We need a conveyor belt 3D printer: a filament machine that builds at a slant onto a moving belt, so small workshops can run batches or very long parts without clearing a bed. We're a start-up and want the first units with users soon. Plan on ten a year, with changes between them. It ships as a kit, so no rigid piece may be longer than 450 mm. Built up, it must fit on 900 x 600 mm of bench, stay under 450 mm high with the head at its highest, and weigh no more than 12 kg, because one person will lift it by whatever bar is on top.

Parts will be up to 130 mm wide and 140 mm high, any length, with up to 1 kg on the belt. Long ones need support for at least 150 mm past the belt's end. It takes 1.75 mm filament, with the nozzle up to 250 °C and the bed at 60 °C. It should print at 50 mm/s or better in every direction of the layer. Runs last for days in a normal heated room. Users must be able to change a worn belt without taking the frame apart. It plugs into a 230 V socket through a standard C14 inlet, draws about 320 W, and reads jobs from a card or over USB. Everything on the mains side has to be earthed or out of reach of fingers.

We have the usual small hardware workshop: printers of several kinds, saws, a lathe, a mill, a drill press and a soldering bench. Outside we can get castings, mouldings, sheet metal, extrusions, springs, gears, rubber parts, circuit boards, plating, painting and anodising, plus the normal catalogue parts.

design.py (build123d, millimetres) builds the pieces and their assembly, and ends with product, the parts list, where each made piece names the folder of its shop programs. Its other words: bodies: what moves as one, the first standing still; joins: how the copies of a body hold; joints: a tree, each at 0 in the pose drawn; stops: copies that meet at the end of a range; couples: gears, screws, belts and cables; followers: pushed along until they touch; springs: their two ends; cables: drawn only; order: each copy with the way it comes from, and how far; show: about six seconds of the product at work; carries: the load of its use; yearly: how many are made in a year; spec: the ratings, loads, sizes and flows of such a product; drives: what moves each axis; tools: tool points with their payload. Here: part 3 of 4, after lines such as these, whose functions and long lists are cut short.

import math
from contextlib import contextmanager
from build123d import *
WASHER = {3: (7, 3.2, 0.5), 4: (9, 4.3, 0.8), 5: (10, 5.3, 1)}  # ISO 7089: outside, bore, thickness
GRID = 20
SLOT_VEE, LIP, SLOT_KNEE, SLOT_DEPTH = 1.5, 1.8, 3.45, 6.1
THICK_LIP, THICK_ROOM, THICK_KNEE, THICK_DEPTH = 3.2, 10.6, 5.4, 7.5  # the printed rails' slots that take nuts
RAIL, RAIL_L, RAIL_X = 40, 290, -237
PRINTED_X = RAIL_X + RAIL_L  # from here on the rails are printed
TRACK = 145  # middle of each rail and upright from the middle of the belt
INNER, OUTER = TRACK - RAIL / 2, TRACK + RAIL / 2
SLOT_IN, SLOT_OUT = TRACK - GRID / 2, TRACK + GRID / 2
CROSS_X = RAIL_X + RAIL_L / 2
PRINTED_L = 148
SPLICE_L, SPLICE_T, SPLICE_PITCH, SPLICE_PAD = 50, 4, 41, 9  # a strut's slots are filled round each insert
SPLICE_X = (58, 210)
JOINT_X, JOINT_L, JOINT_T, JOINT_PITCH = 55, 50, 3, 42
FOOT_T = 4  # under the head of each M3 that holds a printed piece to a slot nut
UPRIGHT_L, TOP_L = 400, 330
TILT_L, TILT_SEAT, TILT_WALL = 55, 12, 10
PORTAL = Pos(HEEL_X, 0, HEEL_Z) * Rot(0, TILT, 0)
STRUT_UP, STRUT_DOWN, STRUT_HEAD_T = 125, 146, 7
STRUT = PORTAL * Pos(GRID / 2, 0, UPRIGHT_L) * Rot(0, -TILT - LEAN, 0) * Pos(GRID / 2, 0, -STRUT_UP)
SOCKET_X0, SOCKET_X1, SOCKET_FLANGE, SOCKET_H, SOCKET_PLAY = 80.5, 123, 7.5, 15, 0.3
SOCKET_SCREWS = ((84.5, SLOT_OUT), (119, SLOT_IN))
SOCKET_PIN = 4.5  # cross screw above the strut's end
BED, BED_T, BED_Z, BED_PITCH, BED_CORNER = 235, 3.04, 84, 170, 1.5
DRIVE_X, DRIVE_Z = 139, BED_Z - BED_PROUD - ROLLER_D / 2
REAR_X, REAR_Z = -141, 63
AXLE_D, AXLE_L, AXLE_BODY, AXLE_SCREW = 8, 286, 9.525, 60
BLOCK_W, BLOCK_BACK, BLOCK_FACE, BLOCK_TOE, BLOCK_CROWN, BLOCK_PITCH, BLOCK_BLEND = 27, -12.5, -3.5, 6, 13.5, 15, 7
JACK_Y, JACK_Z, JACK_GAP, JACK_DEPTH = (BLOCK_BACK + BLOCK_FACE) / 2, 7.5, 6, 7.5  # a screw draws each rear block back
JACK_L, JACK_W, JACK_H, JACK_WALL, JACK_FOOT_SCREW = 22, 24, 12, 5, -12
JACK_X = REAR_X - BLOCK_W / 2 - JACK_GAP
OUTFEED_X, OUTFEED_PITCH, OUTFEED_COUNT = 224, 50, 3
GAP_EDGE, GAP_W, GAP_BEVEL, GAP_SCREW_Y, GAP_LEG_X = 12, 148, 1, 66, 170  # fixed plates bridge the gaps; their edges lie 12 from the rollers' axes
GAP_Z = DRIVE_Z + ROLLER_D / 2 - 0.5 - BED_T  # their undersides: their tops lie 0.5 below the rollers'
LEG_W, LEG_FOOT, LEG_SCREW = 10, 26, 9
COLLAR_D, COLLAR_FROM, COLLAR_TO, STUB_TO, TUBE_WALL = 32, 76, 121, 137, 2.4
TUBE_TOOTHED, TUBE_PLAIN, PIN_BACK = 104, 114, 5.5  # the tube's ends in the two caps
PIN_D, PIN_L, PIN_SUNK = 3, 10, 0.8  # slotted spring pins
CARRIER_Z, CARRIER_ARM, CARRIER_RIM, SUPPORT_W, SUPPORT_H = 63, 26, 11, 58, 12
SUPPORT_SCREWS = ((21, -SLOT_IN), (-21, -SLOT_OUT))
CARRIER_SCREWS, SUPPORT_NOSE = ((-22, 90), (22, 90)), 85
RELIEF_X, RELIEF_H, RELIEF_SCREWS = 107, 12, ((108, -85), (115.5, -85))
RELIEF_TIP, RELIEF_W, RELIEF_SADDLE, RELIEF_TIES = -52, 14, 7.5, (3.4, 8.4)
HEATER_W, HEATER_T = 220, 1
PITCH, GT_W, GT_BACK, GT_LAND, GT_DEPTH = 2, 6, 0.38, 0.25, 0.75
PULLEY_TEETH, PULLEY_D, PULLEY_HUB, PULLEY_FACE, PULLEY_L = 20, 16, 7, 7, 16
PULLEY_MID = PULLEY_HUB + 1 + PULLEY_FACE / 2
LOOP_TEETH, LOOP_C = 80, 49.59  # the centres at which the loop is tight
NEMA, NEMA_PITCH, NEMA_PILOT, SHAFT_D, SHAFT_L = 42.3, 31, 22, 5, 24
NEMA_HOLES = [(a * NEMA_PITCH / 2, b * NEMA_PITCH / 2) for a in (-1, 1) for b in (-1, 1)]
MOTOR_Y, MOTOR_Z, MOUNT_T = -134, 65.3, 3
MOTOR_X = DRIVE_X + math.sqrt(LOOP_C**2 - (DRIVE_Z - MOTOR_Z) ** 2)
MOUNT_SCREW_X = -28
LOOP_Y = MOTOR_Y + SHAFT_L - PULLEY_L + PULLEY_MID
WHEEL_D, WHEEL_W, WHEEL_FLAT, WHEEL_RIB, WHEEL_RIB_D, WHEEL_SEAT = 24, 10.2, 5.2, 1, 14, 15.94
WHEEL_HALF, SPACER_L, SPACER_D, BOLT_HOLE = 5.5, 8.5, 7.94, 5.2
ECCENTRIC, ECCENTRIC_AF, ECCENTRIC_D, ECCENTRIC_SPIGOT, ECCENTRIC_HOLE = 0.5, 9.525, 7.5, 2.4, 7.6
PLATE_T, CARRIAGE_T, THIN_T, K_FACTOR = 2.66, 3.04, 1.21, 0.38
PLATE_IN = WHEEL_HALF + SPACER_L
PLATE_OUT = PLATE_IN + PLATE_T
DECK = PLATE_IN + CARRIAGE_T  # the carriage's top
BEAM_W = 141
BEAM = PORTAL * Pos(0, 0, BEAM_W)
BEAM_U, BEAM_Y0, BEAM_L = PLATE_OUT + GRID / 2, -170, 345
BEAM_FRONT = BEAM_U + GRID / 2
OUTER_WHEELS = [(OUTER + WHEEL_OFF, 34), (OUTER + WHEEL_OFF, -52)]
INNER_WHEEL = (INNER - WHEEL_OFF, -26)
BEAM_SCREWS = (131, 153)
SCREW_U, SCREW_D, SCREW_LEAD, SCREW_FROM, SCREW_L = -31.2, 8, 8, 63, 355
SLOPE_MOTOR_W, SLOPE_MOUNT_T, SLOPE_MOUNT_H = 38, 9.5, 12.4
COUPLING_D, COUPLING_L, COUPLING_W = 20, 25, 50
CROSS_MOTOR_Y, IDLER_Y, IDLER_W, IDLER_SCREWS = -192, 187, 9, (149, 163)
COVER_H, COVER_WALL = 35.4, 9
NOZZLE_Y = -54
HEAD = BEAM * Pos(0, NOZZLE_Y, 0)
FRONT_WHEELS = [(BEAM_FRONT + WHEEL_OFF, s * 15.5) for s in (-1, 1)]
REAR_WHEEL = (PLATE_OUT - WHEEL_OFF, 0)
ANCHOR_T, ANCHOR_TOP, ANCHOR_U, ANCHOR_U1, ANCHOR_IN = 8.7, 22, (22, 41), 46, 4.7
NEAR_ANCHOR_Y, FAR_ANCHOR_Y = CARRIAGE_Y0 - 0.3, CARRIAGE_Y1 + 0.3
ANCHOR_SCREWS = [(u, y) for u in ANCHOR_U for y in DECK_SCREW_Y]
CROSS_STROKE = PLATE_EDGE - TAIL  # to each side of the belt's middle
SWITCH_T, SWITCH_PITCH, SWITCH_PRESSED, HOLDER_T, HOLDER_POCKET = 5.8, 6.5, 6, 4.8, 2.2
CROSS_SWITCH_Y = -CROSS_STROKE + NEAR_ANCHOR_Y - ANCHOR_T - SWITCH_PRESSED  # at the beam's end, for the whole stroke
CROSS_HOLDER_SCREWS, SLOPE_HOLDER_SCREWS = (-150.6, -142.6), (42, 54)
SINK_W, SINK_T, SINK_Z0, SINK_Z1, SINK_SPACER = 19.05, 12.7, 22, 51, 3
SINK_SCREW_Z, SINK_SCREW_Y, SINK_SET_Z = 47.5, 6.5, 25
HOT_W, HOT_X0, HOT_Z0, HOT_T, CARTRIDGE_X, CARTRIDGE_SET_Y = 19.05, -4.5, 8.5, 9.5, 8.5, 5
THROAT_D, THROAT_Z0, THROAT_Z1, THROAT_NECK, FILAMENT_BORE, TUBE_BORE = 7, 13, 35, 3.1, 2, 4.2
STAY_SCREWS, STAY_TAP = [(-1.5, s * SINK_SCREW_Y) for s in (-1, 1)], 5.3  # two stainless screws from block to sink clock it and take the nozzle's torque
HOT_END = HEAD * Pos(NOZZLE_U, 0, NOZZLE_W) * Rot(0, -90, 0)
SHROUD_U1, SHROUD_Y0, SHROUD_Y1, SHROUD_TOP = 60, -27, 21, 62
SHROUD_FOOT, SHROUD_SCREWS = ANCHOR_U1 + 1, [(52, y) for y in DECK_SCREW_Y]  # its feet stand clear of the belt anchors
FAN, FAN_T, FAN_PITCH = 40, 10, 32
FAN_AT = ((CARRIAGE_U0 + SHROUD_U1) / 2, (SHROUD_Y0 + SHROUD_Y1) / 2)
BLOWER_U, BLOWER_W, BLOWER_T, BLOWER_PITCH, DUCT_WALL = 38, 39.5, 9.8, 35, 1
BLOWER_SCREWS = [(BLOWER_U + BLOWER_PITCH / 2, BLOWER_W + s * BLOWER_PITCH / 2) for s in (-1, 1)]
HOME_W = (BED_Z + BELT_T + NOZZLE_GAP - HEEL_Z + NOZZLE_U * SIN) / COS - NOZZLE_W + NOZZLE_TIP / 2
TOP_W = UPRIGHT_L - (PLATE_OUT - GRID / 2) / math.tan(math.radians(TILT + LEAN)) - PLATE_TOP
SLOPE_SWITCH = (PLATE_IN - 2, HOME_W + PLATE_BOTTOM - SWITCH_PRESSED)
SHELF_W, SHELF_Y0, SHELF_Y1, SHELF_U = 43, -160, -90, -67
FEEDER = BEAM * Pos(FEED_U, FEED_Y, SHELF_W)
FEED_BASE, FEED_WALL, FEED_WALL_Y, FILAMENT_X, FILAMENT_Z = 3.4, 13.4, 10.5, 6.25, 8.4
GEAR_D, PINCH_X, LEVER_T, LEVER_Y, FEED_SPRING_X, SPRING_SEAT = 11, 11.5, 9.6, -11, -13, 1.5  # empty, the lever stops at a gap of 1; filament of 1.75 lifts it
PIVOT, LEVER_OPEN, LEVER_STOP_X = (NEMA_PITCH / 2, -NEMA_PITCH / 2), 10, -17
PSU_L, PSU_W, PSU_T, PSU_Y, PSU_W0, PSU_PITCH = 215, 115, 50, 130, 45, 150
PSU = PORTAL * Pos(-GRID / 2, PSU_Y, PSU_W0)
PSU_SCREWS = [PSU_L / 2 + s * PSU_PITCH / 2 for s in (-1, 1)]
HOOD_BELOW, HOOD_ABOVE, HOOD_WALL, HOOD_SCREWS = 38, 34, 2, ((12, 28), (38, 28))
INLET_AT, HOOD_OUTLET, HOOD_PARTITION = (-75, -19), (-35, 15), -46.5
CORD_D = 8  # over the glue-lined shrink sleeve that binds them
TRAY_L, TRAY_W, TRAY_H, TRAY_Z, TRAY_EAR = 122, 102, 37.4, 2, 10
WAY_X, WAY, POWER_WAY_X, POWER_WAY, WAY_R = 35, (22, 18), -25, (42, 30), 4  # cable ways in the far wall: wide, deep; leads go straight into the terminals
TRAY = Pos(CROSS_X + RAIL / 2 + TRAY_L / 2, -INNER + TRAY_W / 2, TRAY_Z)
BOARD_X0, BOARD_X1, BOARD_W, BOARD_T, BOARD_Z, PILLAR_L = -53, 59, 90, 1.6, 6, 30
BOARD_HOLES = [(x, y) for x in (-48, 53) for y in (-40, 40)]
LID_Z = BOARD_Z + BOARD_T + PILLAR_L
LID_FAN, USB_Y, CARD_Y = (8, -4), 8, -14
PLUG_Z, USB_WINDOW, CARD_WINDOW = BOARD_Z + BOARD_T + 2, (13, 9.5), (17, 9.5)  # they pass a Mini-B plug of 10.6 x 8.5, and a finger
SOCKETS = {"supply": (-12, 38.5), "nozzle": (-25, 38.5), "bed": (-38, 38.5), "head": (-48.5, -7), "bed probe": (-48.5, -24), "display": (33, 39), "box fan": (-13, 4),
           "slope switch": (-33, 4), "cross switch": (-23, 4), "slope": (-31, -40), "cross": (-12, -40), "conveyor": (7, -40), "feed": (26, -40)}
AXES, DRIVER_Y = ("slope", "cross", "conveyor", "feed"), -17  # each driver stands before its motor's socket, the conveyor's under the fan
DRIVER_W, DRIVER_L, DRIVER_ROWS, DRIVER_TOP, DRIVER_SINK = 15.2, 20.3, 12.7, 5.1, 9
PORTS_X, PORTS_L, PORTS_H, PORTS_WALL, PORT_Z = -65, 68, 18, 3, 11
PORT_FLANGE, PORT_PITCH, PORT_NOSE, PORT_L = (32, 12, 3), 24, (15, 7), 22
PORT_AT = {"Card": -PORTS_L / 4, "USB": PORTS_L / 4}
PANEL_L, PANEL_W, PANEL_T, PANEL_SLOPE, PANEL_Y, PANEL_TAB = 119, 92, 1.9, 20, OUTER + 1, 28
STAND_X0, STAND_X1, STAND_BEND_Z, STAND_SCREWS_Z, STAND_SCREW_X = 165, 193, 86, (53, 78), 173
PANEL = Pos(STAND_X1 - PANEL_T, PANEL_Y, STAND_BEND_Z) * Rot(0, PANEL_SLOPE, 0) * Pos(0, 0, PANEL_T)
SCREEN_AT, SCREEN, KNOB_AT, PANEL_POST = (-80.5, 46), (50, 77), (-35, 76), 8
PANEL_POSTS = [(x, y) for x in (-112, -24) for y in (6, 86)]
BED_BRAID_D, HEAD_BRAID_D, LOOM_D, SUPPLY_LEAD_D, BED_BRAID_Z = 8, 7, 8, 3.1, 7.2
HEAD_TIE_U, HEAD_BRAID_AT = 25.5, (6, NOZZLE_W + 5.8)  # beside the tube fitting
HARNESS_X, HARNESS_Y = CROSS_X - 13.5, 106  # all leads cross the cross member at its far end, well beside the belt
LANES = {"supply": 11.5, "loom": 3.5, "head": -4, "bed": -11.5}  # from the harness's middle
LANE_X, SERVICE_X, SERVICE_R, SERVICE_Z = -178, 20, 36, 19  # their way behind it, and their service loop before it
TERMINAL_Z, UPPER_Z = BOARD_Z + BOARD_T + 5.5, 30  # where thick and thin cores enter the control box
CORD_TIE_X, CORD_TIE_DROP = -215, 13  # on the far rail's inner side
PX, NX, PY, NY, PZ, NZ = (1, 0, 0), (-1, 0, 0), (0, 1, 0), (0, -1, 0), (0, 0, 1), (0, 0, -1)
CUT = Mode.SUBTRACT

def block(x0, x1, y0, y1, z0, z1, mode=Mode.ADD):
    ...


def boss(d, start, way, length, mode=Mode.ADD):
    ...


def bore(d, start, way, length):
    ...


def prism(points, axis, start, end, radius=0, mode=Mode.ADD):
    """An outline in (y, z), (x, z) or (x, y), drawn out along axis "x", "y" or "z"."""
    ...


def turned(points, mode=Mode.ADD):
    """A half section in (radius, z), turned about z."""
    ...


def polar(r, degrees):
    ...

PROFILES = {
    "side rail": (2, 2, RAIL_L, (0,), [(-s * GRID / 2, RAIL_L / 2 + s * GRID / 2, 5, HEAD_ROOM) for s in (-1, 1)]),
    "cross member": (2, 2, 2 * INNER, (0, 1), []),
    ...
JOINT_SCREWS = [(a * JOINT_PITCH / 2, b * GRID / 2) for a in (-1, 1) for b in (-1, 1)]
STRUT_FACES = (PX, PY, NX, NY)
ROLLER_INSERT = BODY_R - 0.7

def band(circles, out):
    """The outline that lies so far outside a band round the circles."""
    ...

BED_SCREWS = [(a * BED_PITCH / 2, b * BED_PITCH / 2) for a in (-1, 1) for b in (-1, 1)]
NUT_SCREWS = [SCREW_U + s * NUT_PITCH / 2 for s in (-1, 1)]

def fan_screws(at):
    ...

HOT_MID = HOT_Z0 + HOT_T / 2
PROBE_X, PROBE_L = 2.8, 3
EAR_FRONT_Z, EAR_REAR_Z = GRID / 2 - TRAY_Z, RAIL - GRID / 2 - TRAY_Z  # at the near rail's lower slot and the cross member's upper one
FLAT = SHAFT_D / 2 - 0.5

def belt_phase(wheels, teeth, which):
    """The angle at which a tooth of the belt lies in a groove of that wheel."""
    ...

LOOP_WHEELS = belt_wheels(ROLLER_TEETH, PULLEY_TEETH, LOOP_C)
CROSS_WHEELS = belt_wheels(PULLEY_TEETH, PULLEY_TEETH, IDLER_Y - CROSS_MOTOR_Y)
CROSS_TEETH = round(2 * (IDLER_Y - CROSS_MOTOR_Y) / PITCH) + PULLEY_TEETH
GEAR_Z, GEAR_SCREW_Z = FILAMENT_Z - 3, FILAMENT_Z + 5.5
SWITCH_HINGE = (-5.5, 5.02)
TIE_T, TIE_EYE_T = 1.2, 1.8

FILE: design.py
def eye_tie(first, last):
    """Lies on z = 0 with its screw eye at the origin, shut round leads that run along y; the outer two lie at x = first and last."""
    circles = [(x, TIE_T + CORD_D / 2, CORD_D / 2) for x in (first, last)]
    neck = first - CORD_D / 2
    with BuildPart() as tie:
        extrude(Plane.XZ * Face(band(circles, TIE_T), [band(circles, 0)]), amount=1.8, both=True)
        block(neck - 4.6, neck, -3.2, 3.2, 0, 6.4)
        block(0, neck, -3.1, 3.1, 0, TIE_EYE_T)
        boss(8.8, (0, 0, 0), PZ, TIE_EYE_T)
        bore(4.4, (0, 0, 0), PZ, TIE_EYE_T)
    return tie.part


def make_harness_tie():
    return eye_tie(*[SLOT_IN - HARNESS_Y - LANES[lane] for lane in ("supply", "bed")])


def make_supply_tie():
    return eye_tie(CORD_TIE_DROP - 0.1, CORD_TIE_DROP + 0.1)


def make_driver():
    """Its two rows of pins stand on the control board at z = 0; the chip is on top, beside the trimmer for the current."""
    pins, pcb = DRIVER_TOP - 1 - BOARD_T, DRIVER_TOP - 1
    with BuildPart() as module:
        for s in (-1, 1):
            block(s * (DRIVER_ROWS - 2.5) / 2, s * DRIVER_W / 2, -DRIVER_L / 2, DRIVER_L / 2, 0, pins)
        block(-DRIVER_W / 2, DRIVER_W / 2, -DRIVER_L / 2, DRIVER_L / 2, pins, pcb)
        block(-3, 3, -3, 3, pcb, DRIVER_TOP)
        boss(3, (0, 7.5, pcb), PZ, 1.5)
    return module.part


def make_driver_sink():
    half = DRIVER_SINK / 2
    with BuildPart() as sink:
        block(-half, half, -half, half, 0, DRIVER_SINK)
        with Locations((0, 0, 1.5)), GridLocations(0, 2, 1, 4):
            Box(DRIVER_SINK, 1.2, DRIVER_SINK, align=(Align.CENTER, Align.CENTER, Align.MIN), mode=CUT)
    return sink.part


def make_port(wide, high):
    """The flange's face lies on z = 0; the nose, with a mouth of that size, passes through the panel."""
    with BuildPart() as port:
        for (a, b), z0, z1 in ((PORT_FLANGE[:2], -PORT_FLANGE[2], 0), (PORT_NOSE, 0, PORTS_WALL), ((PORT_NOSE[0] + 2, PORT_NOSE[1] + 3), -PORT_L, 0)):
            prism([(-a / 2, -b / 2), (a / 2, -b / 2), (a / 2, b / 2), (-a / 2, b / 2)], "z", z0, z1, 1.5)
        block(-wide / 2, wide / 2, -high / 2, high / 2, PORTS_WALL - 9, PORTS_WALL, CUT)
        for s in (-1, 1):
            bore(3, (s * PORT_PITCH / 2, 0, 0), NZ, PORT_FLANGE[2])
    return port.part


PANEL_BOARD_Z = PANEL_T - PANEL_POST
RIBBON_AT = (-100, 46)


def make_display_board():
    with BuildPart() as board:
        block(PANEL_POSTS[0][0] - 4, PANEL_POSTS[-1][0] + 4, 2, PANEL_W - 2, PANEL_BOARD_Z - 1.6, PANEL_BOARD_Z)
        for x, y in PANEL_POSTS:
            bore(3.2, (x, y, PANEL_BOARD_Z), NZ, 1.6)
    return board.part


def make_display_frame():
    """The bezel, the encoder's case and the ribbon's socket."""
    (x, y), (a, b) = SCREEN_AT, (SCREEN[0] / 2, SCREEN[1] / 2)
    with BuildPart() as frame:
        block(x - a, x + a, y - b, y + b, PANEL_BOARD_Z, PANEL_T + 0.6)
        block(x - a + 5, x + a - 5, y - b + 3, y + b - 3, -2, PANEL_T + 0.6, CUT)
        block(KNOB_AT[0] - 6, KNOB_AT[0] + 6, KNOB_AT[1] - 6, KNOB_AT[1] + 6, PANEL_BOARD_Z, -0.3)
        boss(7, (*KNOB_AT, -0.3), PZ, 5)
        bore(6.1, (*KNOB_AT, -3), PZ, 8)
        block(RIBBON_AT[0] - 4.5, RIBBON_AT[0] + 4.5, RIBBON_AT[1] - 10, RIBBON_AT[1] + 10, PANEL_BOARD_Z - 12, PANEL_BOARD_Z - 1.6)
    return frame.part


def make_display_glass():
    (x, y), (a, b) = SCREEN_AT, (SCREEN[0] / 2, SCREEN[1] / 2)
    with BuildPart() as glass:
        block(x - a + 5, x + a - 5, y - b + 3, y + b - 3, -2, PANEL_T)
    return glass.part


def make_encoder_shaft():
    with BuildPart() as shaft:
        turned([(0, -2.9), (3, -2.9), (3, 14.5), (2.5, 15), (0, 15)])
    return shaft.part


def make_knob():
    with BuildPart() as knob:
        turned([(0, 15), (3, 15), (3, 8), (9, 8), (9, 3), (12, 3), (12, 16.5), (11, 17.5), (0, 17.5)])
    return knob.part


# ---------------------------------------------------------------- placing: each call sets copies and notes their step of assembly

WORLD = Location()
PLACES, BODIES, JOINS, JOINTS, COUPLES, FOLLOWERS = {}, {"frame": []}, [], [], [], []
BENCHES = [[]]  # the main order, and the groups that are being built aside


def seat(frame, point=(0, 0, 0), z=PZ, x=None):
    return frame * Location(Plane(point, x_dir=x, z_dir=z))


def spot(frame, point=(0, 0, 0)):
    return [round(c, 3) for c in (frame * Pos(*point)).position]


def aim(frame, direction=PZ):
    return [round(c, 6) + 0.0 for c in ((frame * Pos(*direction)).position - frame.position).normalized()]


def copy(name, at, body="frame"):
    PLACES.setdefault(name, []).append(at)
    label = f"{name}-{len(PLACES[name])}"
    BODIES.setdefault(body, []).append(label)
    return label


def step(labels, way, travel, **more):
    BENCHES[-1].append({"put": labels, "from": list(way), "travel": travel, **more})


def put(name, at, body="frame", way=PZ, travel=60):
    """The way that it comes from is given in the piece's own axes."""
    label = copy(name, at, body)
    step([label], aim(at, way), travel)
    return label


def put_all(name, places, body="frame", way=PZ, travel=60):
    labels = [copy(name, at, body) for at in places]
    step(labels, aim(places[0], way), travel)
    return labels


def put_unit(parts, at, way=PZ, travel=60):
    """The (name, body) parts of one bought unit."""
    labels = [copy(name, at, body) for name, body in parts]
    step(labels, aim(at, way), travel)
    return labels


def wind(name, at, body="frame", how="wound"):
    label = copy(name, at, body)
    BENCHES[-1].append({"put": [label], "in_place": how})
    return label


@contextmanager
def group(name, way=None, travel=None, path=None):
    BENCHES.append([])
    yield
    steps = BENCHES.pop()
    BENCHES[-1] += [{"group": name, "steps": steps}, {"put": ["@" + name], **({"path": path} if path else {"from": list(way), "travel": travel})}]


def join(labels, other, how):
    JOINS.extend([label, other, how] for label in labels)


def screws(name, places, body="frame"):
    return put_all(name, places, body, travel=float(name.split("x")[-1]) + 12)


def washed_screws(name, seats):
    """Screws with a washer under each head."""
    d = int(name.split(" M")[1].split("x")[0])
    put_all(f"Washer M{d}", seats, travel=15)
    screws(name, [at * Pos(0, 0, WASHER[d][2]) for at in seats])


@contextmanager
def on_slots(screw, seats, grip, body="frame", lip=LIP):
    """Slot nuts under the seats (on a profile's face, x along the slot), then what the block puts, then its screws."""
    for at in seats:
        label = copy("Slot nut " + screw.split()[-1].split("x")[0], at * Pos(0, 0, -lip), body)
        step([label], aim(at), 15, turn={"at": spot(at), "axis": aim(at), "angle": 90})
    yield
    if seats:
        screws(screw, [at * Pos(0, 0, grip) for at in seats], body)


@contextmanager
def on_rails(kind, seats, grip):
    """M3 screws into the base. Under the printed rails' thick lips they are longer, and take 0.2 N m and thread lock."""
    metal, printed = [[at for at in seats if (at.position.X > PRINTED_X) == beyond] for beyond in (False, True)]
    with on_slots(f"{kind} M3x8", metal, grip), on_slots(f"{kind} M3x10", printed, grip, lip=THICK_LIP):
        yield


def hinge(name, on, at, **more):
    JOINTS.append({"name": name, "type": "hinge", "on": on, "moves": name, "at": spot(at), "axis": aim(at), **more})


def bearing(size, at, inner, outer, way=PZ):
    return put_unit([(f"Inner ring {size}", inner), (f"Outer ring {size}", outer)], at, way, 30)


def motor(kind, at, body, rotor, way=NZ, shaft_x=PX):
    """The shaft's flat looks along shaft_x."""
    hinge(rotor, body, at)
    labels = [copy(f"{kind} motor {part}", at, body) for part in ("caps", "stator", "plug")]
    labels.append(copy(f"{kind} motor shaft", seat(at, x=shaft_x), rotor))
    step(labels, aim(at, way), 90)
    return labels


def pulley(at, body, way):
    label = put("Pulley", at, body, way, 30)
    screws("Set screw M3x5", [seat(at, (FLAT + 5, 0, PULLEY_HUB / 2), PX)], body)
    return label


def fan(name, sheet, at, body):
    """On two studs under a sheet's grille; at is the grille's middle on the sheet's underside."""
    studs = [seat(at, (x, y, THIN_T), NZ) for x, y in fan_screws((0, 0))]
    join(put_all("Stud", studs, body, NZ, 25), sheet, "press")
    hinge(name, body, at)
    put_unit([("Fan frame", body), ("Fan rotor", name)], at * Pos(0, 0, -FAN_T), NZ, 30)
    put_all("Nut M3", [stud * Pos(0, 0, THIN_T + FAN_T) for stud in studs], body, travel=20)


def switch(name, holder, on, at, body, striker):
    """The switch is screwed to its holder on the bench; on and at are their places."""
    holes_at = [at * Pos(s * SWITCH_PITCH / 2, 0) for s in (-1, 1)]
    put(holder, on, body)
    put_all("Nut M2", [seat(WORLD, spot(hole, (0, 0, HOLDER_POCKET - HOLDER_T)), aim(on, NZ), aim(on, PX)) for hole in holes_at], body, travel=10)
    hinge(name, body, at * Pos(*SWITCH_HINGE), range=[-12, 0])
    lever = put_unit([("Switch case", body), ("Switch lever", name)], at, travel=20)[1]
    FOLLOWERS.append({"joint": name, "between": [lever, striker], "toward": 1})
    screws("Cap screw M2x10", [hole * Pos(0, 0, SWITCH_T) for hole in holes_at], body)


def splice_seats(at):
    return [at * Pos(s * SPLICE_PITCH / 2, 0, 0) for s in (-1, 1)]


def splice(at):
    with on_rails("Sunk screw", splice_seats(at), SPLICE_T):
        put("Splice plate", at, travel=20)

def inserts(host, places):
    for at in places:
        join([put("Insert M3x4", at, travel=15)], host, "press")


def on_rail(x, y):
    return Pos(x, y, RAIL)


def facing(side):
    """Turns what is drawn for the near side to the given one."""
    return Rot(0, 0, 180 * (side > 0))


SIDES = {-1: "Near", 1: "Far"}


def strut_place(side):
    """The strut's +y looks inward."""
    return STRUT * Pos(0, side * SLOT_OUT, 0) * facing(side)


def strut_faces(side):
    return [seat(strut_place(side), Vector(face) * GRID / 2, face, PZ) for face in STRUT_FACES]


def build_base():
    put("Cross member", seat(WORLD, (CROSS_X, -INNER, RAIL / 2), PY, PX))
    for side in SIDES:
        along = lambda x, across: seat(WORLD, (x, side * TRACK, RAIL / 2), PX, (0, across, 0))
        rail = along(RAIL_X, side)
        put("Side rail", rail, way=PX)
        heads = [seat(rail, (RAIL / 2 - SLOT_DEPTH, y, z), PX) for y, z, *_ in PROFILES["side rail"][4]]
        put_all("Rail sleeve", [at * Pos(0, 0, -GRID) for at in heads], travel=35)
        screws("Cap screw M5x45", heads)
        for k, name in enumerate(("Extension rail", "Outfeed rail")):
            put(name, along(PRINTED_X + k * PRINTED_L, 1))
            splice(seat(WORLD, (SPLICE_X[k], side * OUTER, GRID / 2), (0, side, 0), PX))
        splice(seat(WORLD, (SPLICE_X[1], side * INNER, GRID / 2), (0, -side, 0), PX))
        joint = on_rail(JOINT_X, side * TRACK) * facing(side)
        with on_rails("Cap screw", [joint * Pos(x, y) for x, y in JOINT_SCREWS], JOINT_T):
            with on_rails("Cap screw", [on_rail(x, side * y) for x, y in SOCKET_SCREWS], FOOT_T):
                put(f"{SIDES[side]} strut foot", on_rail(SOCKET_X0, side * TRACK))
            put("Joint plate", joint)
        # The lower strut goes in now, while a driver has the frame's whole width
        pin = seat(strut_place(side), (0, GRID / 2, SOCKET_PIN - STRUT_DOWN), PY)
        with group(f"{SIDES[side].lower()} lower strut", aim(STRUT), 20):
            inserts(put("Lower strut", strut_place(side)), [pin, *[splice_seats(face)[0] for face in strut_faces(side)]])
        screws("Cap screw M3x25", [pin * Pos(0, 0, GRID)])


def build_lead_ways():
    harness, supply = seat(WORLD, (HARNESS_X, SLOT_IN, RAIL), PZ, NY), seat(WORLD, (CORD_TIE_X, INNER, RAIL - GRID / 2), NY, NZ)
    for name, eye in (("Harness cable tie", harness), ("Supply cable tie", supply)):
        with on_slots("Button screw M4x8", [eye * Rot(0, 0, 90)], TIE_EYE_T + WASHER[4][2]):
            put(name, eye, travel=20)
            put("Washer M4", eye * Pos(0, 0, TIE_EYE_T), travel=15)
    with on_rails("Cap screw", [on_rail(PORTS_X, y) for y in (SLOT_IN, SLOT_OUT)], FOOT_T), group("sockets", PZ, 30):
        put("Port holder", on_rail(PORTS_X, TRACK))
        for name, at in PORTS.items():
            put(f"{name} socket", at, way=NZ, travel=40)
            screws("Button screw M3x6", [at * Pos(s * PORT_PITCH / 2, 0, PORTS_WALL) for s in (-1, 1)])


def build_control_box():
    """It is wired on the bench beside the frame, shut, and then lifted into it from below."""
    front, rear = seat(TRAY, (TRAY_L / 2 + TRAY_EAR, -TRAY_W / 2, EAR_FRONT_Z), PY, PX), seat(TRAY, (-TRAY_L / 2, TRAY_W / 2 + TRAY_EAR, EAR_REAR_Z), PX, PY)
    with on_slots("Button screw M4x8", [front], THIN_T, lip=THICK_LIP), on_slots("Button screw M4x6", [rear], THIN_T), group("control box", NZ, 45):
        tray = put("Control tray", TRAY)
        join(put_all("Standoff M3x6", [TRAY * Pos(x, y) for x, y in BOARD_HOLES], way=NZ, travel=15), tray, "press")
        with group("board", path=[[0, 0, 2], [-6, 0, 0], [0, 0, 60]]):
            board = put("Control board", TRAY * Pos(0, 0, BOARD_Z))
            for axis in AXES:
                at = TRAY * Pos(SOCKETS[axis][0], DRIVER_Y, BOARD_Z + BOARD_T)
                driver = put("Conveyor driver" if axis == "conveyor" else "Stepper driver", at, travel=15)
                JOINS.extend([[driver, board, "solder"], [put("Driver sink", at * Pos(0, 0, DRIVER_TOP), travel=15), driver, "glue"]])
        put_all("Pillar", [TRAY * Pos(x, y, BOARD_Z + BOARD_T) for x, y in BOARD_HOLES])
        for name, x, (_, deep) in (("Wall grommet", WAY_X, WAY), ("Power grommet", POWER_WAY_X, POWER_WAY)):
            join([put(name, seat(TRAY, (x, TRAY_W / 2, TRAY_H - deep), NY, PX), way=PY, travel=deep + 7)], tray, "glue")
        # All leads are plugged in and the drivers' currents set here, before the lid goes on
        with group("lid", PZ, 40):
            lid = put("Control lid", TRAY * Pos(0, 0, LID_Z))
            fan("box fan", lid, TRAY * Pos(*LID_FAN, LID_Z), "frame")
        screws("Button screw M3x6", [TRAY * Pos(x, y, LID_Z + THIN_T) for x, y in BOARD_HOLES])


PORTS = {name: seat(WORLD, (PORTS_X + x, OUTER - PORTS_WALL, RAIL + PORT_Z), PY, PX) for name, x in PORT_AT.items()}
INLET = seat(PSU, (INLET_AT[0], PSU_T + HOOD_WALL + 0.2, INLET_AT[1]), PY, PZ)


def build_supply():
    with group("supply", aim(PSU, NX), 60):
        put("Supply", PSU)
        with group("supply cover", aim(PSU, NZ), 60):
            cover = put("Supply cover", PSU)
            hinge("rocker", "frame", seat(INLET, (0, 14, 2), PY), range=[-15, 0], holds_by=["Inlet rocker-1", "Inlet-1"])
            join(put_unit([("Inlet", "frame"), ("Inlet rocker", "rocker")], INLET)[:1], cover, "snap")
            join([put("Cord grip", seat(PSU, (*HOOD_OUTLET, -HOOD_BELOW), NZ, PX), travel=15)], cover, "snap")
        screws("Button screw M3x6", [seat(PSU, (-PSU_W - HOOD_WALL, y, w), NX) for y, w in HOOD_SCREWS])
    washed_screws("Cap screw M4x20", [seat(PSU, (GRID - SLOT_DEPTH, SLOT_OUT - PSU_Y, w), PX) for w in PSU_SCREWS])


SLOPE_MOTOR = seat(PORTAL, (SCREW_U, -TRACK, SLOPE_MOTOR_W), PZ, NY)
SCREW_AXIS = PORTAL * Pos(SCREW_U, -TRACK, 0)


def build_slope_drive():
    mount = PORTAL * Pos(-GRID / 2, -TRACK, SLOPE_MOTOR_W)
    with on_slots("Button screw M3x12", [seat(mount, (0, s * GRID / 2, SLOPE_MOUNT_H / 2), NX, PZ) for s in (-1, 1)], SLOPE_MOUNT_T - 2):
        with group("slope motor", aim(PORTAL, NX), 60):
            put("Slope motor mount", mount)
            shaft = motor("Axis", SLOPE_MOTOR, "frame", "lead screw")[-1]
            screws("Cap screw M3x16", [SCREW_AXIS * Pos(NEMA_PITCH / 2, s * NEMA_PITCH / 2, SLOPE_MOTOR_W + SLOPE_MOUNT_H) for s in (-1, 1)])
    join([put("Coupling", SCREW_AXIS * Pos(0, 0, COUPLING_W) * Rot(0, 0, 180), "lead screw", travel=30)], shaft, "clamp")
    holder = seat(PORTAL, (0, -OUTER, 0), NY, PX)
    with on_slots("Sunk screw M3x10", [seat(holder, (0, w, 0), PZ, PY) for w in SLOPE_HOLDER_SCREWS], HOLDER_T):
        with group("slope switch", aim(holder), 20):
            switch("slope switch", "Slope switch holder", holder, holder * Pos(*SLOPE_SWITCH, HOLDER_T), "frame", "Near plate-1")


def build_uprights():
    for side, name in SIDES.items():
        with group(f"{name.lower()} upright", NX, 60):
            put(f"{name} upright", PORTAL * Pos(0, side * TRACK, 0))
            put("Tilt bracket", Pos(RAIL_X, side * TRACK, 0), way=aim(PORTAL, NZ))
            washed_screws("Cap screw M5x25", [seat(PORTAL, (0, side * y, -TILT_SEAT), NZ) for y in (SLOT_IN, SLOT_OUT)])
            build_supply() if side > 0 else build_slope_drive()
        washed_screws("Cap screw M5x20", [seat(WORLD, (RAIL_X - TILT_WALL, side * y, GRID / 2), NX) for y in (SLOT_IN, SLOT_OUT)])


BED_UNDER = BED_Z - BED_T
CARRIER_TOP = CARRIER_Z + BED_T
RELIEF = Pos(RELIEF_X, RELIEF_SCREWS[0][1], CARRIER_TOP)
BED_GIVE = round(BED_UNDER - HEATER_T - CARRIER_TOP - RELIEF_H, 2)


def build_bed():
    for side in SIDES:
        turn = facing(side)
        with on_rails("Cap screw", [turn * on_rail(x, y) for x, y in SUPPORT_SCREWS], FOOT_T):
            support = put("Bed support", turn * on_rail(0, -TRACK))
        inserts(support, [turn * Pos(x, -y, CARRIER_Z) for x, y in CARRIER_SCREWS])
    put("Bed carrier", Pos(0, 0, CARRIER_Z))
    screws("Cap screw M3x8", [Pos(x, s * y, CARRIER_TOP) for x, y in CARRIER_SCREWS for s in SIDES])
    relief = put("Strain relief", RELIEF)
    join([wind("Bed cable tie", seat(RELIEF, (0, RELIEF_TIP + y, 0), NY, PX), how="tied") for y in RELIEF_TIES], relief, "tie")
    screws("Button screw M3x6", [Pos(x, y, CARRIER_TOP + 3) for x, y in RELIEF_SCREWS])
    put_all("Bed spring", [Pos(x, y, CARRIER_TOP) for x, y in BED_SCREWS], travel=30)
    # The springs lift the bed until the levelling wheels meet the carrier; it gives way if the nozzle strikes it
    JOINTS.append({"name": "bed give", "type": "slide", "on": "frame", "moves": "bed", "at": [*BED_SCREWS[0], CARRIER_TOP], "axis": list(PZ), "range": [-BED_GIVE, 0]})
    with group("bed", PZ, 40):
        bed = put("Bed", Pos(0, 0, BED_UNDER), "bed")
        join([put("Bed heater", Pos(0, 0, BED_UNDER), "bed", NZ, 15)], bed, "glue")
        screws("Sunk screw M4x30", [Pos(x, y, BED_Z) for x, y in BED_SCREWS], "bed")
        put_all("Nut M4", [seat(WORLD, (x, y, BED_UNDER), NZ, PX) for x, y in BED_SCREWS], "bed", travel=35)  # they keep the screws from turning
    for k, (x, y) in enumerate(BED_SCREWS):
        with group(f"levelling wheel {k + 1}", NZ, 12):
            wheel = put("Levelling wheel", Pos(x, y, CARRIER_Z), "bed")
            join([put("Nut M4", seat(WORLD, (x, y, CARRIER_Z - 2), NZ, PX), "bed", travel=15)], wheel, "press")


@contextmanager
def roller_on_blocks(name, x, z, kinds=("Bearing block", "Bearing block"), jacked=False):
    """What the block builds runs in two bearing blocks, which are slipped onto its journals."""
    blocks = [on_rail(x, side * SLOT_IN) * facing(-side) for side in SIDES]
    hinge(name, "frame", seat(WORLD, (x, 0, z), PY))
    with on_rails("Cap screw", [at * Pos(s * BLOCK_PITCH / 2, 0, 0) for at in blocks for s in (-1, 1)], FOOT_T):
        with group(name, PZ, 60):
            yield
            for side, at, kind in zip(SIDES, blocks, kinds):
                with group(f"{name} {SIDES[side].lower()} block", (0, side, 0), 35):
                    stand = put(kind, at)
                    inserts(stand, [seat(at, (-side * BLOCK_W / 2, JACK_Y, JACK_Z), (-side, 0, 0))] * jacked)
                    join(bearing(608, seat(at, (0, BLOCK_BACK, z - RAIL), PY), name, "frame", NZ)[1:], stand, "press")


LOOP = seat(WORLD, (DRIVE_X, LOOP_Y, DRIVE_Z), NY, (MOTOR_X - DRIVE_X, 0, MOTOR_Z - DRIVE_Z))
CONVEYOR_MOTOR = seat(WORLD, (MOTOR_X, MOTOR_Y, MOTOR_Z), PY, PZ)


def in_mesh(belt, wheels, teeth, which):
    """The direction of a groove of that wheel in which a tooth of the belt lies."""
    return aim(belt, (*polar(1, belt_phase(wheels, teeth, which)), 0))


def belt_roller(name, x, z):
    at = seat(WORLD, (x, 0, z), NY, in_mesh(LOOP, LOOP_WHEELS, LOOP_TEETH, 0))
    roller = put("Belt roller", at, name)
    join(put_all("Insert M4x6", [seat(at, (ROLLER_INSERT, 0, s * AXLE_SCREW), PX) for s in (-1, 1)], name, travel=15), roller, "press")
    put("Axle", at, name, travel=AXLE_L)
    screws("Set screw M4x8", [seat(at, (AXLE_BODY / 2 + 8, 0, s * AXLE_SCREW), PX) for s in (-1, 1)], name)
    return roller, at


def build_conveyor():
    with roller_on_blocks("conveyor", DRIVE_X, DRIVE_Z):
        drive, at = belt_roller("conveyor", DRIVE_X, DRIVE_Z)
        lagging = wind("Roller lagging", at, "conveyor")
        join([lagging], drive, "glue")
    with roller_on_blocks("rear roller", REAR_X, REAR_Z, ("Rear block", "Far rear block"), jacked=True):
        rear, _ = belt_roller("rear roller", REAR_X, REAR_Z)
    groove = in_mesh(LOOP, LOOP_WHEELS, LOOP_TEETH, 1)
    with on_rails("Cap screw", [on_rail(MOTOR_X + MOUNT_SCREW_X, -y) for y in (SLOT_IN, SLOT_OUT)], FOOT_T):
        with group("conveyor motor", PX, 2 * PRINTED_L):
            put("Motor mount", on_rail(MOTOR_X, MOTOR_Y))
            motor("Conveyor", CONVEYOR_MOTOR, "frame", "conveyor rotor", shaft_x=aim(CONVEYOR_MOTOR.inverse(), groove))
            screws("Button screw M3x6", [CONVEYOR_MOTOR * Pos(x, y, MOUNT_T) for x, y in NEMA_HOLES])
            wheel = pulley(seat(WORLD, (MOTOR_X, LOOP_Y - PULLEY_MID, MOTOR_Z), PY, groove), "conveyor rotor", PZ)
    # The closed drive loop is slipped over the roller's end before its blocks go on
    COUPLES.append({"follows": "conveyor rotor", "drive": "conveyor", "between": [wheel, drive], "belt": wind("Drive loop", LOOP)})
    # The print belt is made up in place, on top of the bed, with the rear blocks slid forward; a worn one is cut off and renewed in the same way
    belt = wind("Print belt", WORLD, how="threaded")
    join([wind("Belt facing", WORLD)], belt, "glue")
    COUPLES.append({"follows": "rear roller", "drive": "conveyor", "between": [rear, lagging], "belt": belt})
    # The jack screws, 0.5 a turn, draw the belt to 40 N a run and square the rear roller; the blocks' own screws then lock it
    for side in SIDES:
        with on_rails("Cap screw", [on_rail(JACK_X + JACK_FOOT_SCREW, side * SLOT_IN)], FOOT_T):
            put("Jack block", on_rail(JACK_X, side * SLOT_IN), travel=20)
        screws("Cap screw M3x16", [seat(WORLD, (JACK_X - JACK_WALL, side * (SLOT_IN + JACK_Y), RAIL + JACK_Z), NX)])


def build_outfeed():
    gaps = [GAP_LEG_X, *[OUTFEED_X + (k + 0.5) * OUTFEED_PITCH for k in range(OUTFEED_COUNT - 1)]]
    for x in gaps:
        for side in SIDES:
            foot = Pos(x, side * INNER, 0) * facing(side)
            with on_rails("Cap screw", [seat(foot, (s * LEG_SCREW, 0, GRID / 2), PY, PX) for s in (-1, 1)], FOOT_T):
                leg = put("Plate leg", foot, way=PY, travel=20)
            inserts(leg, [foot * Pos(0, INNER - GAP_SCREW_Y, GAP_Z)])
    for k in range(OUTFEED_COUNT):
        name, x, toothed = f"outfeed roller {k + 1}", OUTFEED_X + k * OUTFEED_PITCH, (-1) ** (k + 1)
        at = seat(WORLD, (x, 0, DRIVE_Z), (0, toothed, 0), PZ)
        with roller_on_blocks(name, x, DRIVE_Z):
            tube = put("Outfeed tube", at, name)
            put("Toothed cap", at, name)
            put("Plain cap", at * Rot(180, 0, 0), name)
            pins = [seat(at, (COLLAR_D / 2 - PIN_SUNK, 0, z), PX) for z in (TUBE_TOOTHED - PIN_BACK, PIN_BACK - TUBE_PLAIN)]
            join(put_all("Spring pin", pins, name, travel=15), tube, "press")
    # The plates reach over the rollers' flanks, so they go on last
    for k, x in enumerate(gaps):
        put("Outfeed plate" if k else "First outfeed plate", Pos(x, 0, GAP_Z), travel=40)
        screws("Sunk screw M3x8", [Pos(x, side * GAP_SCREW_Y, GAP_Z + BED_T) for side in SIDES])


def v_wheel(at, body, track, way):
    """A wheel on two bearings, about z of at; it rolls in a slot of the track."""
    name = f"wheel {len(PLACES.get('V wheel', [])) + 1}"
    hinge(name, body, at)
    with group(name, aim(at, way), 45):
        wheel = put("V wheel", at, name)
        rings = [bearing(625, at * Pos(0, 0, WHEEL_RIB / 2), body, name)[1]]
        put("Shim", at * Pos(0, 0, -WHEEL_RIB / 2), body, NZ, 15)
        rings.append(bearing(625, seat(at, (0, 0, -WHEEL_RIB / 2), NZ), body, name)[1])
    join(rings, wheel, "press")
    COUPLES.append({"follows": name, "drive": {"beam": "slope", "head": "cross"}[body], "between": [wheel, track], "friction": True})


def stand_off(at, body, eccentric, way):
    """The spacer between a wheel and the plate at +z; an eccentric is turned to +x."""
    if eccentric:
        put("Eccentric", seat(at, (-ECCENTRIC, 0, PLATE_IN), NZ, PX), body, (0, 0, -way[2]), 40)
    else:
        put("Wheel spacer", at * Pos(0, 0, WHEEL_HALF), body, way, 40)


def overhung_wheel(at, body, track, eccentric, plate_top, head_on_plate=False):
    """A wheel on a bolt under the plate at +z."""
    stand_off(at, body, eccentric, NZ)
    outer = seat(at, (0, 0, -WHEEL_HALF - WHEEL_RIB), NZ, PX)
    bolt, nut = (at * Pos(0, 0, plate_top), outer) if head_on_plate else (outer, at * Pos(0, 0, plate_top))
    v_wheel(at, body, track, NZ)
    put("Shim", at * Pos(0, 0, -WHEEL_HALF - WHEEL_RIB), body, NZ, 15)
    screws("Button screw M5x30", [bolt], body)
    put("Lock nut M5", nut, body, travel=15)


def build_hot_end():
    sink_screws = [seat(HOT_END, (SINK_T / 2, s * SINK_SCREW_Y, SINK_SCREW_Z), PX) for s in (-1, 1)]
    put_all("Spacer M3x3", [at * Pos(0, 0, -SINK_T - SINK_SPACER) for at in sink_screws], "head", travel=15)
    with group("hot end", aim(HEAD), 40):
        put("Heater block", HOT_END, "head")
        put("Throat", HOT_END, "head", travel=20)
        put("Nozzle", HOT_END, "head", NZ, 20)
        put("Cartridge heater", seat(HOT_END, (CARTRIDGE_X, -HOT_W / 2, HOT_MID), PY), "head", travel=30)
        screws("Set screw M3x3", [seat(HOT_END, (CARTRIDGE_X + 6, CARTRIDGE_SET_Y, HOT_MID), PX)], "head")
        put("Heat sink", HOT_END, "head", travel=25)
        screws("Set screw M3x3", [seat(HOT_END, (THROAT_D / 2 + 3, 0, SINK_SET_Z), PX)], "head")
        screws("Button screw M3x18", [seat(HOT_END, (x, y, HOT_Z0), NZ) for x, y in STAY_SCREWS], "head")
        put("Sock", HOT_END, "head", NZ, 25)
        put("Thermistor", seat(HOT_END, (PROBE_X, HOT_W / 2, HOT_MID), PY, PZ), "head", travel=15)
        fitting = put("Tube fitting", HOT_END * Pos(0, 0, SINK_Z1), "head", travel=15)
    screws("Cap screw M3x20", sink_screws, "head")
    join([wind("Head cable tie", seat(HEAD, (HEAD_TIE_U, 0, 0), PX, PY), "head", "tied")], fitting, "tie")


SHROUD = HEAD * Pos(0, 0, SHROUD_TOP - THIN_T)
BLOWER = seat(HEAD, (BLOWER_U, SHROUD_Y1, BLOWER_W), PY, PX)
ANCHORS = {-1: NEAR_ANCHOR_Y, 1: FAR_ANCHOR_Y}


def build_head():
    put("Carriage", HEAD * Pos(0, 0, PLATE_IN), "head")
    for u, y in FRONT_WHEELS:
        overhung_wheel(HEAD * Pos(u, y, 0), "head", "Beam-1", False, DECK)
    overhung_wheel(seat(HEAD, (*REAR_WHEEL, 0), PZ, PY), "head", "Beam-1", True, DECK, head_on_plate=True)
    for side, y in ANCHORS.items():
        put(f"{SIDES[side]} anchor", HEAD * Pos(0, y, 0), "head", (0, side, 0), 20)
    screws("Cap screw M3x8", [HEAD * Pos(u, y, ANCHOR_TOP) for u, y in ANCHOR_SCREWS], "head")
    build_hot_end()
    with group("shroud", aim(HEAD), 60):
        shroud = put("Shroud", SHROUD, "head")
        hinge("blower", "head", BLOWER)
        put_unit([("Blower case", "head"), ("Blower rotor", "blower")], BLOWER, NY, 60)
        put("Duct", HEAD * Pos(0, SHROUD_Y1, 0), "head", PX, 30)
        put("Tapped strip", seat(HEAD, (BLOWER_SCREWS[0][0], SHROUD_Y1 - THIN_T, BLOWER_W), NY, PX), "head", PX, 15)
        screws("Cap screw M2x14", [seat(HEAD, (u, SHROUD_Y1 + BLOWER_T + DUCT_WALL, w), PY) for u, w in BLOWER_SCREWS], "head")
        fan("head fan", shroud, SHROUD * Pos(*FAN_AT), "head")
    screws("Button screw M3x6", [HEAD * Pos(u, y, DECK + THIN_T) for u, y in SHROUD_SCREWS], "head")


FEED_MOTOR = FEEDER * Pos(0, 0, -PLATE_T)
SPRING_FOOT = (FEED_SPRING_X, LEVER_Y - SPRING_SEAT, FILAMENT_Z)


def build_extruder():
    motor("Feed", FEED_MOTOR, "beam", "feed")
    outlet = seat(FEEDER, (FILAMENT_X, NEMA / 2, FILAMENT_Z), PY)
    base = put("Extruder base", FEEDER, "beam", travel=30)
    join([put("Insert M6x6", outlet, "beam", travel=15)], base, "press")
    screws("Sunk screw M3x10", [FEEDER * Pos(*NEMA_HOLES[0], FEED_BASE)], "beam")
    screws("Button screw M3x20", [FEEDER * Pos(x, y, FEED_WALL) for x, y in NEMA_HOLES if y > 0], "beam")
    put("Drive gear", FEEDER, "feed", travel=25)
    screws("Set screw M3x3", [seat(FEEDER, (FLAT + 3, 0, GEAR_SCREW_Z), PX)], "feed")
    put("Extruder spring", seat(FEEDER, SPRING_FOOT, PY), "beam", NZ, 8)
    hinge("lever", "beam", FEEDER * Pos(*PIVOT), range=[-LEVER_OPEN, 0])
    hinge("pinch wheel", "lever", FEEDER * Pos(PINCH_X, 0))
    with group("lever", path=[[0, -3, 0], [40 * c for c in aim(FEEDER)]]):
        lever = put("Extruder lever", FEEDER, "lever")
        bearing(623, FEEDER * Pos(PINCH_X, 0, FILAMENT_Z - 2), "lever", "pinch wheel", PX)
        join([put("Spring pin", FEEDER * Pos(PINCH_X, 0, FILAMENT_Z - LEVER_T / 2 + PIN_L), "lever", travel=20)], lever, "press")
    put("Spacer M3x10", FEEDER * Pos(*PIVOT, FEED_BASE), "beam", travel=20)
    put("Washer M3", FEEDER * Pos(*PIVOT, FEED_WALL), "beam", travel=15)
    screws("Cap screw M3x20", [FEEDER * Pos(*PIVOT, FEED_WALL + WASHER[3][2])], "beam")
    put("Tube fitting", outlet, "beam", travel=15)


def across(u, y=0, w=0):
    """On the beam, with x across, y up the slope and z toward the belt."""
    return seat(BEAM, (u, y, w), PX, PY)


def end_plate(side):
    with on_slots("Button screw M4x8", [seat(BEAM, (PLATE_OUT, side * y, 0), NX, PY) for y in BEAM_SCREWS], PLATE_T, "beam"):
        put(f"{SIDES[side]} plate", across(PLATE_IN), "beam", NZ, 20)
    return [(seat(BEAM, (0, side * y, w), PX, PZ), (y, w) == INNER_WHEEL) for y, w in (*OUTER_WHEELS, INNER_WHEEL)]


CROSS_MOTOR = across(PLATE_IN, CROSS_MOTOR_Y)
CROSS_BELT = across(BEAM_U, CROSS_MOTOR_Y)


def build_near_end():
    wheels = end_plate(-1)
    for at, eccentric in wheels:
        stand_off(at, "beam", eccentric, NZ)
        screws("Cap screw M5x40", [at * Pos(0, 0, PLATE_OUT)], "beam")
        v_wheel(at, "beam", "Near upright-1", NZ)
        stand_off(at * Rot(180, 0, 0), "beam", eccentric, PZ)
    put("Extruder bracket", across(-PLATE_OUT), "beam", NZ, 25)
    put_all("Lock nut M5", [seat(at, (0, 0, -PLATE_OUT), NZ) for at, _ in wheels], "beam", travel=15)
    nut = BEAM * Pos(SCREW_U, -TRACK, SHELF_W - PLATE_T)
    pair = [copy("Lead screw", SCREW_AXIS * Pos(0, 0, SCREW_FROM), "lead screw"), copy("Lead nut", nut, "beam")]
    step(pair, aim(BEAM, NZ), SCREW_L)
    screws("Cap screw M3x6", [BEAM * Pos(u, -TRACK, SHELF_W) for u in NUT_SCREWS], "beam")
    join(pair[:1], "Coupling-1", "clamp")
    COUPLES.append({"follows": "lead screw", "drive": "slope", "ratio": -360 / SCREW_LEAD, "between": pair, "unit": True})
    build_extruder()


def build_cross_drive():
    grooves = [in_mesh(CROSS_BELT, CROSS_WHEELS, CROSS_TEETH, k) for k in (0, 1)]
    motor("Axis", CROSS_MOTOR, "beam", "cross rotor", shaft_x=aim(CROSS_MOTOR.inverse(), grooves[0]))
    wheel = pulley(seat(WORLD, spot(CROSS_BELT, (0, 0, PULLEY_MID)), aim(BEAM, NX), grooves[0]), "cross rotor", NZ)
    idler = seat(WORLD, spot(across(BEAM_U, IDLER_Y)), aim(BEAM, PX), grooves[1])
    hinge("idler", "beam", idler)
    with on_slots("Button screw M4x8", [across(BEAM_FRONT, y) for y in IDLER_SCREWS], PLATE_T, "beam"):
        with group("idler", aim(BEAM, PX), 40):
            put("Idler bracket", across(BEAM_FRONT), "beam")
            screws("Cap screw M5x25", [across(BEAM_FRONT + PLATE_T, IDLER_Y)], "beam")
            put("Idler spacer", across(BEAM_U + IDLER_W / 2, IDLER_Y), "beam", NZ, 30)
            put_unit([("Idler sleeve", "beam"), ("Idler wheel", "idler")], idler, NZ, 30)
            put("Lock nut M5", seat(across(BEAM_U - IDLER_W / 2, IDLER_Y), z=NZ), "beam", travel=15)
    ends = [HEAD * Pos(BEAM_U, y + side * ANCHOR_T / 2, 0) * facing(-side) for side, y in ANCHORS.items()]
    belt, *tails = unit = [copy("Cross belt", CROSS_BELT, "beam"), *[copy("Belt end", at, "head") for at in ends]]
    BENCHES[-1].append({"put": unit, "in_place": "threaded"})
    for at, tail in zip(ends, tails):
        join([put("Belt crimp", at, "head", travel=15)], tail, "crimp")
    # The pulley draws the belt, 40 mm a turn; each crimp bears on its anchor, and so draws the head
    COUPLES.append({"follows": "cross rotor", "drive": "cross", "ratio": -360 / (PULLEY_TEETH * PITCH), "between": [wheel, tails[0]], "belt": belt})
    COUPLES.append({"follows": "idler", "drive": "cross rotor", "between": ["Idler wheel-1", wheel], "belt": belt})
    cover = across(PLATE_OUT, CROSS_MOTOR_Y)
    put("Pulley cover", cover, "beam", travel=40)
    screws("Cap screw M3x40", [cover * Pos(x, y, COVER_H - 2) for x, y in NEMA_HOLES], "beam")


CROSS_SWITCH = seat(BEAM, (BEAM_FRONT + HOLDER_T, CROSS_SWITCH_Y, 0), PX, NZ)


def build_gantry():
    JOINTS.append({"name": "slope", "type": "slide", "on": "frame", "moves": "beam", "at": spot(BEAM), "axis": aim(BEAM), "range": SLOPE_RANGE})
    JOINTS.append({"name": "cross", "type": "slide", "on": "beam", "moves": "head", "at": spot(HEAD, (BEAM_U, 0, 0)), "axis": list(PY), "range": CROSS_RANGE})
    with group("gantry", aim(PORTAL), UPRIGHT_L):
        put("Beam", seat(BEAM, (BEAM_U, BEAM_Y0, 0), PY, PX), "beam")
        build_near_end()
        with on_slots("Sunk screw M3x10", [across(BEAM_FRONT, y) for y in CROSS_HOLDER_SCREWS], HOLDER_T, "beam"):
            with group("cross switch", aim(BEAM, PX), 20):
                switch("cross switch", "Cross switch holder", across(BEAM_FRONT), CROSS_SWITCH, "beam", "Near anchor-1")
        with group("head", PY, BEAM_L):
            build_head()
        for at, eccentric in end_plate(1):
            overhung_wheel(at, "beam", "Far upright-1", eccentric, PLATE_OUT)
        build_cross_drive()


def build_top():
    put("Top bar", seat(PORTAL, (0, -TOP_L / 2, UPRIGHT_L + GRID / 2), PY, PZ), way=PX)
    screws("Cap screw M5x25", [PORTAL * Pos(0, side * SLOT_IN, UPRIGHT_L + GRID - SLOT_DEPTH) for side in SIDES])
    for side in SIDES:
        with group(f"{SIDES[side].lower()} upper strut", aim(PORTAL), 60):
            inserts(put("Upper strut", STRUT * Pos(0, side * SLOT_OUT, 0)), [splice_seats(face)[1] for face in strut_faces(side)])
        screws("Cap screw M5x40", [PORTAL * Pos(0, side * SLOT_OUT, UPRIGHT_L + GRID + STRUT_HEAD_T)])
        for face in strut_faces(side):
            put("Splice plate", face, travel=20)
            screws("Sunk screw M3x8", [at * Pos(0, 0, SPLICE_T) for at in splice_seats(face)])

def build_display():
    with on_rails("Cap screw", [on_rail(STAND_SCREW_X, y) for y in (SLOT_IN, SLOT_OUT)], FOOT_T):
        put("Display stand", on_rail(STAND_X1, TRACK))
    knob = PANEL * Pos(*KNOB_AT)
    hinge("knob", "frame", knob)
    with group("display", (1, 0, 1), 40):
        bracket = put("Display bracket", PANEL)
        posts = [seat(PANEL, (x, y, PANEL_T), NZ) for x, y in PANEL_POSTS]
        join(put_all("Standoff M3x8", posts, way=NZ, travel=15), bracket, "press")
        unit = [copy(f"Display {part}", PANEL) for part in ("board", "frame", "glass")] + [copy("Encoder shaft", knob, "knob")]
        step(unit, aim(PANEL, NZ), 30)
        screws("Button screw M3x6", [at * Pos(0, 0, PANEL_POST + 1.6) for at in posts])
        join([put("Knob", knob, "knob", travel=25)], unit[-1], "press")  # it pushes onto a flatted shaft, and also clicks
    bolts = [seat(WORLD, (STAND_X1 + PANEL_T, PANEL_Y + PANEL_TAB / 2, z), PX) for z in STAND_SCREWS_Z]
    screws("Button screw M4x25", bolts)
    put_all("Nut M4", [seat(at, (0, 0, -PANEL_T - FOOT_T), NZ) for at in bolts], travel=25)


SLOPE_RANGE = [round(HOME_W - BEAM_W, 2), round(TOP_W - BEAM_W, 2)]
CROSS_RANGE = [-CROSS_STROKE - NOZZLE_Y, CROSS_STROKE - NOZZLE_Y]

build_base()
build_lead_ways()
build_bed()
build_conveyor()
build_outfeed()
build_uprights()
build_gantry()
build_top()
build_display()
build_control_box()


def copies(name, piece):
    return [at * piece for at in PLACES[name]]


# ---------------------------------------------------------------- wiring

def run(body, frame, *points):
    return [(body, Vector(spot(frame, point))) for point in points]


def cable(d, finish, route, shift=Vector(), pin=Vector()):
    """Runs smoothly through the route's (body, point), beside it by shift, and at its end by pin."""
    at = [point for _, point in route]
    ways = [(at[k] - at[k - 1]).normalized() + (at[k + 1] - at[k]).normalized() for k in range(1, len(at) - 1)]
    ways = [at[1] - at[0], *ways, at[-1] - at[-2]]
    at = [point + shift for point in at[:-1]] + [at[-1] + pin]
    rounded = lambda v: [round(c, 2) for c in v]
    return {"d": d, "finish": finish, "through": [[body, rounded(point), rounded(way.normalized())] for (body, _), point, way in zip(route, at, ways)]}


def cores(d, colours, beside, route, pitch=(2.5, 0, 0), cover="rubber"):
    """Single cores side by side, which spread to the pitch of their socket."""
    places = [k - (len(colours) - 1) / 2 for k in range(len(colours))]
    return [cable(d, f"{colour} {cover}", route, Vector(beside).normalized() * (d + 0.05) * k, Vector(pitch) * k) for k, colour in zip(places, colours)]


def socket(name, *before, y=0):
    """The last stretch in the control box, down to a socket on the board."""
    return run("frame", TRAY, *before, (SOCKETS[name][0], SOCKETS[name][1] + y, BOARD_Z + BOARD_T + 7))


def terminal(name):
    """Through the far wall, straight into a screw terminal."""
    x, y = SOCKETS[name]
    return run("frame", TRAY, (x, TRAY_W / 2 + 6, TERMINAL_Z), (x, TRAY_W / 2, TERMINAL_Z), (x, y + 2, TERMINAL_Z))


def to_window(y):
    """Through the front wall, into a socket at the board's edge."""
    return run("frame", TRAY, (TRAY_L / 2 + 20, y, PLUG_Z), (TRAY_L / 2, y, PLUG_Z), (BOARD_X1, y, PLUG_Z))


def motor_plug(body, at, length):
    return run(body, at, (0, -NEMA / 2 - 8, 5 - length), (0, -NEMA / 2 - 14, 5 - length))


def sleeve(d, finish, lead, first, last):
    """Covers a lead between two of its points."""
    return {"d": d, "finish": finish, "through": lead["through"][first:last]}


def harness(lane):
    """Under the rear roller, through the tie on the cross member, and round a service loop on which the control box can be taken out."""
    k, top = LANES[lane], RAIL + TIE_T + CORD_D / 2
    y, bend = HARNESS_Y + k, lambda x, y, r, turns, z: [(x + polar(r, a)[0], y + polar(r, a)[1], z) for a in turns]
    return run("frame", WORLD, (REAR_X + 2, y, 39), (-122, y, 44), *[(HARNESS_X + x, y, top) for x in (-5, 5, 30)], (-52, y, 43), (-28, y, 33), (0, y, 22),
               *bend(SERVICE_X, HARNESS_Y - SERVICE_R, SERVICE_R + k, range(90, -91, -30), SERVICE_Z),
               *bend(TRAY.position.X + POWER_WAY_X + SERVICE_R, HARNESS_Y - 3 * SERVICE_R, SERVICE_R - k, (90, 120, 145), SERVICE_Z))


def rear_lane(lane):
    """Along the table behind the cross member, to the harness at its far end."""
    k = LANES[lane]
    return run("frame", WORLD, *[(LANE_X - k, y, z) for y, z in ((-30, 4), (0, 5), (30, 10), (HARNESS_Y - 46, 19))], (LANE_X + 12 - 0.7 * k, HARNESS_Y - 14 + 0.7 * k, 31)) + harness(lane)


def over_terminals(x):
    """Thin cores enter the control box above the terminals."""
    return run("frame", TRAY, (x, TRAY_W / 2 + 18, 26), (x, TRAY_W / 2, UPPER_Z), (x, TRAY_W / 2 - 18, UPPER_Z))


GANTRY_LOOP = (run("beam", BEAM, (-30, -200, -56)) + run("frame", WORLD, (-250, -202, 75), (-280, -192, 42), (-312, -175, 28), (-322, -145, 28))
               + run("frame", WORLD, (-318, -105, 14), (-312, -48, 5), (-292, -14, 4), (-262, -8, 4), (-240, -34, 4), (-222, -66, 4), (-196, -66, 4)))  # slack for the slope's stroke
LOOM = rear_lane("loom") + over_terminals(-21)
BED_BRAID = (run("frame", RELIEF, (0, -23, 8.5), (0, RELIEF_TIP + 13, BED_BRAID_Z), (0, RELIEF_TIP + 1, BED_BRAID_Z))
             + run("frame", WORLD, (113, -146, 73.3), (117, -164, 72), (106, -182, 66), (82, -188, 59), (56, -181, 57), (23, -168, 57.5), (-30, -147, 57), (-66, -133, 52), (-100, -119, 48), (-128, -107, 39),
                   (-155, -88, 23), (-167, -60, 9)) + rear_lane("bed"))
TIED = seat(BEAM, (-124, -14, -26), (4, -6, -7), (6, -3, 6))  # where the head's braid is tied to the filament tube
THROUGH_TIE = (-3, 0, 3)
HEAD_BRAID = (run("head", HEAD, (HEAD_TIE_U + 3, *HEAD_BRAID_AT), (HEAD_TIE_U - 3, *HEAD_BRAID_AT))
              + run("beam", BEAM, (-72, 16, -28), (-112, 53, -29), (-140, 41, -13), (-139, 4, -10)) + run("beam", TIED, *[(0, 2 + HEAD_BRAID_D / 2, z) for z in THROUGH_TIE])
              + run("beam", BEAM, (-115, -29, -48), (-80, -53, -65))
              + run("frame", WORLD, (-284, -68, 117), (-331, -44, 98), (-366, -38, 77), (-368, -66, 55), (-328, -78, 49), (-269, -78, 44), (-215, -82, 28), (-183, -62, 13)) + rear_lane("head"))
